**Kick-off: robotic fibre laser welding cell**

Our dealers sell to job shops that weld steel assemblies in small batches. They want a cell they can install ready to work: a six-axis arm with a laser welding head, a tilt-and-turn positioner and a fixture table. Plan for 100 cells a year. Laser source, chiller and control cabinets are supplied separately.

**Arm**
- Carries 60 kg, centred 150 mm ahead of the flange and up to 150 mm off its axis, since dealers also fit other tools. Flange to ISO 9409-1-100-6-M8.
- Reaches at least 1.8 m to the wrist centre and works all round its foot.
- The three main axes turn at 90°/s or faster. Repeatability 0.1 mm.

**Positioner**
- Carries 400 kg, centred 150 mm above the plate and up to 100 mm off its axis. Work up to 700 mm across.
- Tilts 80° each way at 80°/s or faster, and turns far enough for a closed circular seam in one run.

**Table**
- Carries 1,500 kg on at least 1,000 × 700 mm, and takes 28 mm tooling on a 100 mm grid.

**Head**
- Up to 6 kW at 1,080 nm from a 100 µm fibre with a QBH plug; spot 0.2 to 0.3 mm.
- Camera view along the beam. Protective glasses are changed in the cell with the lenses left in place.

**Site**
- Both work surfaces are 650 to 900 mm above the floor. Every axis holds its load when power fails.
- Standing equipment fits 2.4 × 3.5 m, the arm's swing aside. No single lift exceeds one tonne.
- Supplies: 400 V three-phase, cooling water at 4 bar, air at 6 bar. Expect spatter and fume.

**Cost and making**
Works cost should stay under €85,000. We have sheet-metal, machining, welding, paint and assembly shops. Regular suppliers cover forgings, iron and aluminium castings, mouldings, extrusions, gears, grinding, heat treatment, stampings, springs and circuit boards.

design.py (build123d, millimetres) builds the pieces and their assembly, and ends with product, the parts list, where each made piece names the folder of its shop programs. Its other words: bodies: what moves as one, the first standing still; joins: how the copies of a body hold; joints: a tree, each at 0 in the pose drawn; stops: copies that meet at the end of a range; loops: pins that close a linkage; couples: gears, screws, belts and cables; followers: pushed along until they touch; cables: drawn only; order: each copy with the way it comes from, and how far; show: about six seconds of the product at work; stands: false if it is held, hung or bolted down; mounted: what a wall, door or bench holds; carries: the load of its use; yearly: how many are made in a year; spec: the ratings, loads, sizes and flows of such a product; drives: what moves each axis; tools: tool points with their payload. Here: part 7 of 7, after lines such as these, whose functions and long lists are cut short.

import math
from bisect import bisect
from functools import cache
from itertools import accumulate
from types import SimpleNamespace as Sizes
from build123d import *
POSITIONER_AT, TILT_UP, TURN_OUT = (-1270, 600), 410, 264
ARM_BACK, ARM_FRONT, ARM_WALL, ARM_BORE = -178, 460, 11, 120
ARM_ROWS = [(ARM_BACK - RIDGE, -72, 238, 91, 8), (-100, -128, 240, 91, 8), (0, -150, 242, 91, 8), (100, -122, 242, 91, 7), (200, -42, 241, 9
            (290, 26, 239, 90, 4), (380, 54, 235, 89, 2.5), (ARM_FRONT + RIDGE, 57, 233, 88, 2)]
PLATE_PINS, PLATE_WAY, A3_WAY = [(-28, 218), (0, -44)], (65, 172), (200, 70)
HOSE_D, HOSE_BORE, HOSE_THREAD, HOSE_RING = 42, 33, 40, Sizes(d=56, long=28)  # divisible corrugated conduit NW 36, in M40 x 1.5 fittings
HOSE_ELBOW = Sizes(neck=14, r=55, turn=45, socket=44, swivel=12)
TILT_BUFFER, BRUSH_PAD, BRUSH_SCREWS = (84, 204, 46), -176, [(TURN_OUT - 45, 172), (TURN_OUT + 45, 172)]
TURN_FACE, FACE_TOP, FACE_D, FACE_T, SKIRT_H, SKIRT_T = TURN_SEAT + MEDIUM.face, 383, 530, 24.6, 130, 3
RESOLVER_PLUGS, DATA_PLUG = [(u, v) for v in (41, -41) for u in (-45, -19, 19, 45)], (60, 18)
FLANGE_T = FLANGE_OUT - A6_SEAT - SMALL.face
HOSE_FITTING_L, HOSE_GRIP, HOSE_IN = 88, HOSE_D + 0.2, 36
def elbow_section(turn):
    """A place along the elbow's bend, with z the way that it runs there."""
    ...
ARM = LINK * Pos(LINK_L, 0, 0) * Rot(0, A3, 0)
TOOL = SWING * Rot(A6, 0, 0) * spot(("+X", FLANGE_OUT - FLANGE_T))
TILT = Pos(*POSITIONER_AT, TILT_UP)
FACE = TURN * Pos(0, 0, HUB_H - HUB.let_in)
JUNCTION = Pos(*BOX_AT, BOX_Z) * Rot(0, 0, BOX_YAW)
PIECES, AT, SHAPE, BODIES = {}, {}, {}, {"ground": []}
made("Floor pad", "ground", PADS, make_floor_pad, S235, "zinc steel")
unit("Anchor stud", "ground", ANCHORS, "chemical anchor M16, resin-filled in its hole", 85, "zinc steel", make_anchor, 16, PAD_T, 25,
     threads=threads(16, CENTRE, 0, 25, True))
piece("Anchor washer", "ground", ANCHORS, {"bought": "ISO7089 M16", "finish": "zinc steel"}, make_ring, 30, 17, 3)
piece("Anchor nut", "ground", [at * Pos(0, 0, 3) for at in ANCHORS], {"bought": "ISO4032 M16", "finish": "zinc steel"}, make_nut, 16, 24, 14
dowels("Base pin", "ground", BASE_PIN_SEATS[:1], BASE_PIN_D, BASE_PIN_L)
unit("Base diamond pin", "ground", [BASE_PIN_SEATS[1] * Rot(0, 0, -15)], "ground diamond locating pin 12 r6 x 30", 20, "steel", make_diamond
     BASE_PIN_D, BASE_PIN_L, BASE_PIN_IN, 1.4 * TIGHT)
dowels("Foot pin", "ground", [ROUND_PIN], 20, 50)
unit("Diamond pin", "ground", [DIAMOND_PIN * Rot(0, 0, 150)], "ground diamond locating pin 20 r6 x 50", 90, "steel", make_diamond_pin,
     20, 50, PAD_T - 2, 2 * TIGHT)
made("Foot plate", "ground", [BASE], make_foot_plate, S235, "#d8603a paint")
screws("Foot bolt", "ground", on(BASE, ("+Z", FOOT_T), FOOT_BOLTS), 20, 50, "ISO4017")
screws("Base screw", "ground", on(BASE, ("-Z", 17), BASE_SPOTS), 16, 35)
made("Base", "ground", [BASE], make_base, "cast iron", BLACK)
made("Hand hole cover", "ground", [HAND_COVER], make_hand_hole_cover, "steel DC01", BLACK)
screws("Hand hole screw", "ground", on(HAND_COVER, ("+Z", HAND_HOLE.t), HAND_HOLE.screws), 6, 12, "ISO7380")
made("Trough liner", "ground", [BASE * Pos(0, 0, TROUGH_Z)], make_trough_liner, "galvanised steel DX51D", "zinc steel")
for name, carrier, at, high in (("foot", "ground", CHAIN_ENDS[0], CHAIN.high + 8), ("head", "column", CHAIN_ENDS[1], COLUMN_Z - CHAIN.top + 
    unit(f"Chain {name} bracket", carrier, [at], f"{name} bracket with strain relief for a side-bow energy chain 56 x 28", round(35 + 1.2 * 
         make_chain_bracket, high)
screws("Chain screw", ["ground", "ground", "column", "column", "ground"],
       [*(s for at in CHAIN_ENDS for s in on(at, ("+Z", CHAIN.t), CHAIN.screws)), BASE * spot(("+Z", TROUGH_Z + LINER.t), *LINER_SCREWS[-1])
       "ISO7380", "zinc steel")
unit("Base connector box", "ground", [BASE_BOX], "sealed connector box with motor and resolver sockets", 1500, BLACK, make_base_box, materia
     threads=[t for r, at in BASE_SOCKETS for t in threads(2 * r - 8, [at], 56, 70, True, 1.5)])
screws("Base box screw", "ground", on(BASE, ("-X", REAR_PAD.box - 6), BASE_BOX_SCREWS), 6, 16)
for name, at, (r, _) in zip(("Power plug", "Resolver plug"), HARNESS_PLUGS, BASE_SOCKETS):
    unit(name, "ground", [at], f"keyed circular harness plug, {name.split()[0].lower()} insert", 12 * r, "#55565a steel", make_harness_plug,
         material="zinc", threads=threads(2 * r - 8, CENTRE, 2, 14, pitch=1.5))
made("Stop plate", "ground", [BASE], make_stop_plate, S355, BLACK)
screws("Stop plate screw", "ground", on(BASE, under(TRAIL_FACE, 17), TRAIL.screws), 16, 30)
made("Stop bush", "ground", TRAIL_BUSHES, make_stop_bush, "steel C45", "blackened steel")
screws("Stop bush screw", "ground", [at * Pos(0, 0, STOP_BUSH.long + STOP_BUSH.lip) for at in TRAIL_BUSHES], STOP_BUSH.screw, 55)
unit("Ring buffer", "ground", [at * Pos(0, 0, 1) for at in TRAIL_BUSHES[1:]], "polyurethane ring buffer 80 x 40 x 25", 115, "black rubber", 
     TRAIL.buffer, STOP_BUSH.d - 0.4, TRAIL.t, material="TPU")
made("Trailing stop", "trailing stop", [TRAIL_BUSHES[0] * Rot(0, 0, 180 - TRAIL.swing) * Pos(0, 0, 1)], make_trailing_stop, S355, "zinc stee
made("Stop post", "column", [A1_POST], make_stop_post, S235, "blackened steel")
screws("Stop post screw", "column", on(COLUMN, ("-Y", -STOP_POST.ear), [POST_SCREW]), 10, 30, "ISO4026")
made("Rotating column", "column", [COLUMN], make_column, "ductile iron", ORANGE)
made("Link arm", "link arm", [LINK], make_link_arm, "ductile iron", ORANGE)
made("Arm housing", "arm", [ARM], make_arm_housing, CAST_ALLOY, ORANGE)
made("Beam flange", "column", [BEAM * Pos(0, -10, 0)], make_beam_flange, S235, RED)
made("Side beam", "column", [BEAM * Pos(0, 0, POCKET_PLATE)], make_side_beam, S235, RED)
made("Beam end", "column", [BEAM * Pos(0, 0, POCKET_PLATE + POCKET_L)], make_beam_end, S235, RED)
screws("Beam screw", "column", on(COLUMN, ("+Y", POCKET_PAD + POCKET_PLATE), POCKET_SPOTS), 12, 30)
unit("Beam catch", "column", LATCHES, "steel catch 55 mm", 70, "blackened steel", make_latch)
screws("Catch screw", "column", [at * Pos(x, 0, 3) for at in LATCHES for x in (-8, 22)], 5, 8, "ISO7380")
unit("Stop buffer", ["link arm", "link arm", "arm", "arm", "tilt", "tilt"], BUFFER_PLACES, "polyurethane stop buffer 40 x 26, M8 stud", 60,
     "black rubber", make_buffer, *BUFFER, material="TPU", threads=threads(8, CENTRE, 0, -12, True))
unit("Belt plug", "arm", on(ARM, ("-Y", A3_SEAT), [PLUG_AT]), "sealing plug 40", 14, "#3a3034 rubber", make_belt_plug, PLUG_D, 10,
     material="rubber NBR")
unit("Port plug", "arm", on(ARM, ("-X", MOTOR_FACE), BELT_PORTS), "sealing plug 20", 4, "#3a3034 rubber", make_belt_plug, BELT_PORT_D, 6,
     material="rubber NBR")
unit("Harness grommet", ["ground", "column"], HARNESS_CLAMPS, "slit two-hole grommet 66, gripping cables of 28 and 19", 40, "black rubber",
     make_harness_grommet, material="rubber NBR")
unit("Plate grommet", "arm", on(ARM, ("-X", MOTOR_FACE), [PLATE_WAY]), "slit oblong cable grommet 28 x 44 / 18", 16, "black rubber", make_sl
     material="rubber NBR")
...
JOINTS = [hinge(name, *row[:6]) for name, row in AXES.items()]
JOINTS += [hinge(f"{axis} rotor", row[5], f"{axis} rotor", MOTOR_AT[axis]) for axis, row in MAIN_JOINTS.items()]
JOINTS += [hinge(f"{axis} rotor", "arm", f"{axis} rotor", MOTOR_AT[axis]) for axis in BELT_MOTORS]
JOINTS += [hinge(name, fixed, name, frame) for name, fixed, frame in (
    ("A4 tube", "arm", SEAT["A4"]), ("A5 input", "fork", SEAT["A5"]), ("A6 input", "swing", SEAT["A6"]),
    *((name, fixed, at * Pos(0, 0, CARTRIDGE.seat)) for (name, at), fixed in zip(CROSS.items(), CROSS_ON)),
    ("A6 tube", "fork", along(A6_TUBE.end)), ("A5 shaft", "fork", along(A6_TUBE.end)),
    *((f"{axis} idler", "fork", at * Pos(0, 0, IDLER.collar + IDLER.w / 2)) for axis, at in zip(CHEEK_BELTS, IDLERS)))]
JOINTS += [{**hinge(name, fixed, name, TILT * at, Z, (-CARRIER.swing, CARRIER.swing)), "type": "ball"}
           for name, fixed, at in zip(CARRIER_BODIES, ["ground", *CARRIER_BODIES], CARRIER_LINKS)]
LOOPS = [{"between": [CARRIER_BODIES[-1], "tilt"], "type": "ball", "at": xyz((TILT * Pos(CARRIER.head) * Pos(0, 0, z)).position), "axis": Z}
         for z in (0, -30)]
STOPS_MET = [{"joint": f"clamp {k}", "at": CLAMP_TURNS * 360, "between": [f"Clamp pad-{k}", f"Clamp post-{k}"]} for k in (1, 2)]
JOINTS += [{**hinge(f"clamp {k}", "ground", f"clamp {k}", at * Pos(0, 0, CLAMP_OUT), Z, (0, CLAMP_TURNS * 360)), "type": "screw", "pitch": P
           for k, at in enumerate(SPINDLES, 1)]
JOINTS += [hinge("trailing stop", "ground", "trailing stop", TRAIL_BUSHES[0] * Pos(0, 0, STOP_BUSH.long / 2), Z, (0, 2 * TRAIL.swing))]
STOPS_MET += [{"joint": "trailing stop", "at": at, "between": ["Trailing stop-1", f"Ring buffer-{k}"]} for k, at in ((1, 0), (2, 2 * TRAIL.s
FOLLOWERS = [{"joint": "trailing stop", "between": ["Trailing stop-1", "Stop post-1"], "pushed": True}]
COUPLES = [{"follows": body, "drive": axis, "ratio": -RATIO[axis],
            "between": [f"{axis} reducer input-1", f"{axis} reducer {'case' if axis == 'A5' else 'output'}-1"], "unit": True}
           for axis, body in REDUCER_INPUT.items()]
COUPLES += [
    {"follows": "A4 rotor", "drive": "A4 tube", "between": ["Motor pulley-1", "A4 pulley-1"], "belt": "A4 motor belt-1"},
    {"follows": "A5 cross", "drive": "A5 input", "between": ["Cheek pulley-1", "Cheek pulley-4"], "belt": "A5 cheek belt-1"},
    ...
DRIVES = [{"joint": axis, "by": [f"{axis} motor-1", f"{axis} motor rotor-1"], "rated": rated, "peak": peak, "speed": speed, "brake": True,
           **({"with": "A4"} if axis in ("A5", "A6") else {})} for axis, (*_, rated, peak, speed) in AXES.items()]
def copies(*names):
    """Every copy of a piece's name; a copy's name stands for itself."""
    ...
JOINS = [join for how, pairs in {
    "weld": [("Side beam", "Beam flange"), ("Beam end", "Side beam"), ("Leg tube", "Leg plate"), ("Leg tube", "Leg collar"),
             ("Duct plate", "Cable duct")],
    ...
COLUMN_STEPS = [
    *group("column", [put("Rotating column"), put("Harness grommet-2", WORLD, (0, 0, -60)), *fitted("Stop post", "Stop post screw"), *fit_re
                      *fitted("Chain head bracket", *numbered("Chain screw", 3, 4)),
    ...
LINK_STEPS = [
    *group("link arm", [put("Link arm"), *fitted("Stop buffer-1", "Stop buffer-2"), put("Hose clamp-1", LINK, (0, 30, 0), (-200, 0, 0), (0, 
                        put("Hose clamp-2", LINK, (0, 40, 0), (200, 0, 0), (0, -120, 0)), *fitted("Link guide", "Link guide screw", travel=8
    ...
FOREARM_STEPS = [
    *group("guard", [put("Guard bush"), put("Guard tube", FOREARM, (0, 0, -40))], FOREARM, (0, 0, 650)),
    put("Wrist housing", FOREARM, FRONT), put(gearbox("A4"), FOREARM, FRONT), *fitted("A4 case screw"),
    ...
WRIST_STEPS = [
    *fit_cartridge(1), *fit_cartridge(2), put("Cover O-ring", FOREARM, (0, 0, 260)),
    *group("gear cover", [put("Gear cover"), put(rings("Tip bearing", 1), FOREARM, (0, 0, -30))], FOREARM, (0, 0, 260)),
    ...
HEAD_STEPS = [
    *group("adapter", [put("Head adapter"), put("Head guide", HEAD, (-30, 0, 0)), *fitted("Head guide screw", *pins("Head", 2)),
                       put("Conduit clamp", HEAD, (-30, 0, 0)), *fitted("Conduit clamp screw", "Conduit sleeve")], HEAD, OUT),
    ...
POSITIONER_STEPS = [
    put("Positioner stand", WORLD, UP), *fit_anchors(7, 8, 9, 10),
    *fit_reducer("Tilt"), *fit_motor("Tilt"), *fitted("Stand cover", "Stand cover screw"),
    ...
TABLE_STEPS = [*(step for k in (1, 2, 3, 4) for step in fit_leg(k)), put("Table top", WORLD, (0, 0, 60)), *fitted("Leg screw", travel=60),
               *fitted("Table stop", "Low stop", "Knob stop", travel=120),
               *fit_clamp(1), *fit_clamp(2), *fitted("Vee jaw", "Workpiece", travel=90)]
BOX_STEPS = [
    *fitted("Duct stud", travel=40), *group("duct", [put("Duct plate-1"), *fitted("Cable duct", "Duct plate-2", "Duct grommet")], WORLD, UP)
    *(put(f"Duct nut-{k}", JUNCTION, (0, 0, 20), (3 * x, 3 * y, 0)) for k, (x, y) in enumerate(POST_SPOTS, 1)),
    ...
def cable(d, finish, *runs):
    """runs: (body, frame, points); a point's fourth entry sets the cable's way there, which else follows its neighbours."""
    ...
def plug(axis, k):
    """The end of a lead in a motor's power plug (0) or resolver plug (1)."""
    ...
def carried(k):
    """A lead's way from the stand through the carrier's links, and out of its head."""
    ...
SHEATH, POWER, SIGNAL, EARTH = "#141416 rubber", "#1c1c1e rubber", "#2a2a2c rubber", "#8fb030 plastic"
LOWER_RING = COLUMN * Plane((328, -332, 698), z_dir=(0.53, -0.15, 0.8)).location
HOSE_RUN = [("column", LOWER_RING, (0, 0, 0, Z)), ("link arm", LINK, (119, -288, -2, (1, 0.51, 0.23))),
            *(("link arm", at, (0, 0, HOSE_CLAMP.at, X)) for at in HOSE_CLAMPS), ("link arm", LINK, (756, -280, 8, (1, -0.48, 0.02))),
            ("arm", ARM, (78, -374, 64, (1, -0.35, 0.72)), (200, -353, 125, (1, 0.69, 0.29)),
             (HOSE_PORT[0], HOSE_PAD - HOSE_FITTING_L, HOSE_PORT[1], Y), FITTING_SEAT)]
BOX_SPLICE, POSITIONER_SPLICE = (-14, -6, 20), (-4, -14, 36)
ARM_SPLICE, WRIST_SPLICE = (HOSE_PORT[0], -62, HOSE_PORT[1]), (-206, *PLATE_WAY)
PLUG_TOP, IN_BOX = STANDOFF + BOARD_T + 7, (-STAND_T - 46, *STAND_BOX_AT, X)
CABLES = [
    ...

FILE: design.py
    cable(HOSE_D, SHEATH,  # arm hose; it is held in elbow, clamps and fitting, and bends and twists in the two cups
          ("column", ELBOW_AT * elbow_section(HOSE_ELBOW.turn), *((0, 0, HOSE_ELBOW.socket - z, Z) for z in (HOSE_IN, 0))), *HOSE_RUN),
    cable(HOSE_RING.d, "black plastic",
          ("column", LOWER_RING, (0, 0, -HOSE_RING.long / 2), (0, 0, HOSE_RING.long / 2))),
    cable(10, POWER,  # A3 power
          ("arm", ARM, (*ARM_SPLICE, Y), (242, 3, 92), (219, 32, 76), (A3_WAY[0], ARM_ROWS[0][3] - 5, A3_WAY[1] - 4, Y), (202, 149, 18),
           (161, 135, -66)),
          plug("A3", 0)),
    cable(7, SIGNAL,  # A3 resolver
          ("arm", ARM, (*ARM_SPLICE, Y), (247, -1, 105), (216, 34, 86), (A3_WAY[0], ARM_ROWS[0][3] - 5, A3_WAY[1] + 6, Y), (205, 168, 14),
           (165, 161, -64)),
          plug("A3", 1)),
    cable(18, POWER, ("arm", ARM, ARM_SPLICE, (248, -26, 178), (169, 34, 194), (-60, 59, 178), (ARM_BACK + 25, *PLATE_WAY, BACK),
                      (*WRIST_SPLICE, BACK))),  # wrist harness
    cable(7, POWER, ("arm", ARM, (*WRIST_SPLICE, BACK), (-257, 77, 171), (-298, 101, 150)), plug("A4", 0)),  # A4 power
    cable(7, POWER,  # A5 power
          ("arm", ARM, (*WRIST_SPLICE, BACK), (-245, 76, 172), (-278, 104, 180), (-301, 121, 215), (-309, 104, 239), (-312, 85, 242),
           (-312, 69, 233)),
          plug("A5", 0)),
    cable(7, POWER, ("arm", ARM, (*WRIST_SPLICE, BACK), (-257, 82, 149), (-273, 127, 60), (-293, 102, -7), (-308, 57, -24)), plug("A6", 0)),  # A6 power
    cable(5, SIGNAL, ("arm", ARM, (*WRIST_SPLICE, BACK), (-264, 74, 175), (-330, 105, 150)), plug("A4", 1)),  # A4 resolver
    cable(5, SIGNAL,  # A5 resolver
          ("arm", ARM, (*WRIST_SPLICE, BACK), (-251, 74, 161), (-308, 115, 167), (-334, 115, 212), (-341, 101, 234), (-344, 85, 239),
           (-344, 67, 231)),
          plug("A5", 1)),
    cable(5, SIGNAL, ("arm", ARM, (*WRIST_SPLICE, BACK), (-258, 83, 138), (-266, 127, 57), (-302, 111, -17), (-338, 58, -27)),
          plug("A6", 1)),  # A6 resolver
    cable(10, POWER,  # tilt power
          ("ground", TILT, IN_BOX, (-161, -98, -342), (-100, -30, -335), (-85, 90, -330), (-85, 150, -275), (-99, 140, -204), (-134, 126, -126)), plug("Tilt", 0)),
    cable(7, SIGNAL,  # tilt resolver
          ("ground", TILT, IN_BOX, (-160, -92, -332), (-112, -30, -318), (-102, 85, -316), (-102, 134, -268), (-111, 120, -185), (-141, 114, -129)),
          plug("Tilt", 1)),
    cable(10, POWER, ("ground", TILT, IN_BOX, (-121, -116, -357)), *carried(0),  # turn power
          ("tilt", TILT, (456, 54, 177), (440, 112, 126), (441, 88, 22), (411, 114, -52), (369, 106, -92)), plug("Turn", 0)),
    cable(7, SIGNAL, ("ground", TILT, IN_BOX, (-117, -108, -345)), *carried(1),  # turn resolver
          ("tilt", TILT, (440, 47, 166), (429, 87, 107), (425, 81, 1), (401, 96, -76), (367, 99, -124)), plug("Turn", 1)),
    cable(10, "#23231f rubber", ("ground", TILT, IN_BOX, (-116, -128, -348)), *carried(2),  # earth lead of the brush
          ("tilt", TILT, (462, -35, 190), (440, -130, 205), (400, -188, 201), (TURN_OUT + 90, BRUSH_PAD - 18, BRUSH_SCREWS[0][1] + 28, BACK))),
    *(cable(4, SIGNAL, ("ground", WALL, (*at, PLUG_TOP, Z)), ("ground", JUNCTION, (-60, at[0] / 2, 50 + at[1] / 2 + 40), (*splice, DOWN)))
      for at, splice in zip(RESOLVER_PLUGS, [POSITIONER_SPLICE] * 2 + [BOX_SPLICE] * 6))]  # resolver tails


# ================================================================ The cell at work
def move(arm, seconds, steady=False, **positioner):
    return {"move": {**dict(zip(AXES, arm)), **positioner}, "seconds": seconds, **({"steady": True} if steady else {})}


SEAM = [(-0.5, -1.2, -1.7, -0.6, -0.6, 0.4), (1.5, 0, 0.8, 15.8, 5.9, -11.3), (1.6, 0.6, 2, 20.7, 8.8, -14.2), (-0.3, 0.7, 1.8, 13.4, 5.6, -9.5),
        (-3, -0.3, -0.5, -4.5, -0.5, 3.4), (-4.9, -2.3, -4.2, -24.6, -3.7, 19.5), (-4.9, -3.6, -6.3, -32.4, -4.3, 26.2),
        (-3.1, -2.8, -4.9, -21.8, -4.2, 17.4)]  # round the workpiece's rim
CLEAR_OF_TABLE = (-1.7, 6.1, -12.3, 3.9, -18.2, -5.6)
OVER_PLATE, AT_PLATE = (-42.6, 28.9, 12.3, 7.4, -20.8, -11.9), (-42.6, 20.6, 24.7, -1.8, -0.7, -1.4)
SHOW = [move(SEAM[0], 0.3), *(move(at, 0.22, True) for at in [*SEAM[1:], SEAM[0]]), move(CLEAR_OF_TABLE, 0.5), move(OVER_PLATE, 0.9, Tilt=20),
        move(AT_PLATE, 0.5), move(AT_PLATE, 1.8, True, Turn=190), move(OVER_PLATE, 0.5), move(CLEAR_OF_TABLE, 0.9, Tilt=0)]

in_fitting = lambda k, z=6: xyz((FITTINGS[k] * Pos(0, 0, z)).position)

# Electrics; the controller, with the main switch, fuses and motor protection, and the laser source stand in cabinets of their own and are left out
#   Drives, 3 x 400 V from the controller's eight servo inverters, which its stop buttons and door switch cut (safe torque off):
#     A1, A2   5 kW, 11 A, 33 A peak      motor socket, power line, base connector box, power harness, A1 and A2 power leads (4 x 2.5 mm2)
#     A3       3 kW, 6.5 A, 20 A peak     motor socket, power line, base connector box, power harness, arm hose, A3 power lead (4 x 1.5 mm2)
#     A4 - A6  1 kW, 2.4 A, 7 A peak      motor socket, power line, base connector box, power harness, arm hose, wrist harness, power leads (4 x 0.75 mm2)
#     Tilt, Turn  3.7 and 3 kW, 8 and 6.5 A, 20 A peak   connector box, tilt and turn power leads (4 x 1.5 mm2)
#   Brakes, 24 V 6 A from the controller's brake outputs: one pair in each power lead; they close without power
#   Signals, 24 V 0.6 A and RS-485 from the data socket to the resolver board, which excites and reads each resolver:
#     A1 - A6  resolver tails, resolver line, base connector box, resolver harness, resolver leads
#     Tilt, Turn: resolver tails, resolver line, connector box, resolver leads
#   Camera, 12 V 0.25 A from the monitor: camera line in the process conduit
#   Earth: a core in each power lead; leads from the motor socket to tray and hood, and from the base's box to the foot plate;
#     the face plate's brush to the connector box
product = {
    "name": "Robotic fibre laser welding cell", "yearly": 100,
    "pieces": PIECES, "bodies": BODIES, "joins": JOINS, "joints": JOINTS, "stops": STOPS_MET, "couples": COUPLES, "drives": DRIVES,
    "followers": FOLLOWERS, "loops": LOOPS,
    "tools": [{"on": "Tool flange-1", "at": xyz((TOOL * Pos(0, 0, FLANGE_T)).position), "payload_kg": 60},
              {"on": "Face plate-1", "at": xyz((FACE * Pos(0, 0, FACE_T)).position), "payload_kg": 400}],
    "cables": CABLES,
    "order": [*COLUMN_STEPS, *LINK_STEPS, *FOREARM_STEPS, *WRIST_STEPS, *POSITIONER_STEPS, *TABLE_STEPS, *HEAD_STEPS, *BOX_STEPS],
    "show": SHOW,
    # Robot, positioner and duct are anchored to the floor; the table only stands on its feet
    "stands": False, "mounted": copies("Floor pad", "Positioner stand", "Duct plate-1", "Levelling foot"),
    "carries": [{"on": ["Table top-1"], "newtons": 15000}],
    "spec": {"grams": 1250000,  # an estimate: arm 665 kg, positioner 300, table 200, foot, beam, head and box 85
             "volts": 400, "mates": [["Tool flange-1", "PCD 100"]],
             "flows": [*({"of": "water", "bar": 4, "in": in_fitting(k), "out": in_fitting(k + 1), "bore": 3.5} for k in (0, 2, 4)),
                       {"of": "air", "bar": 6, "in": in_fitting(6), "out": in_fitting(6, -18), "bore": 1.4}]},
}
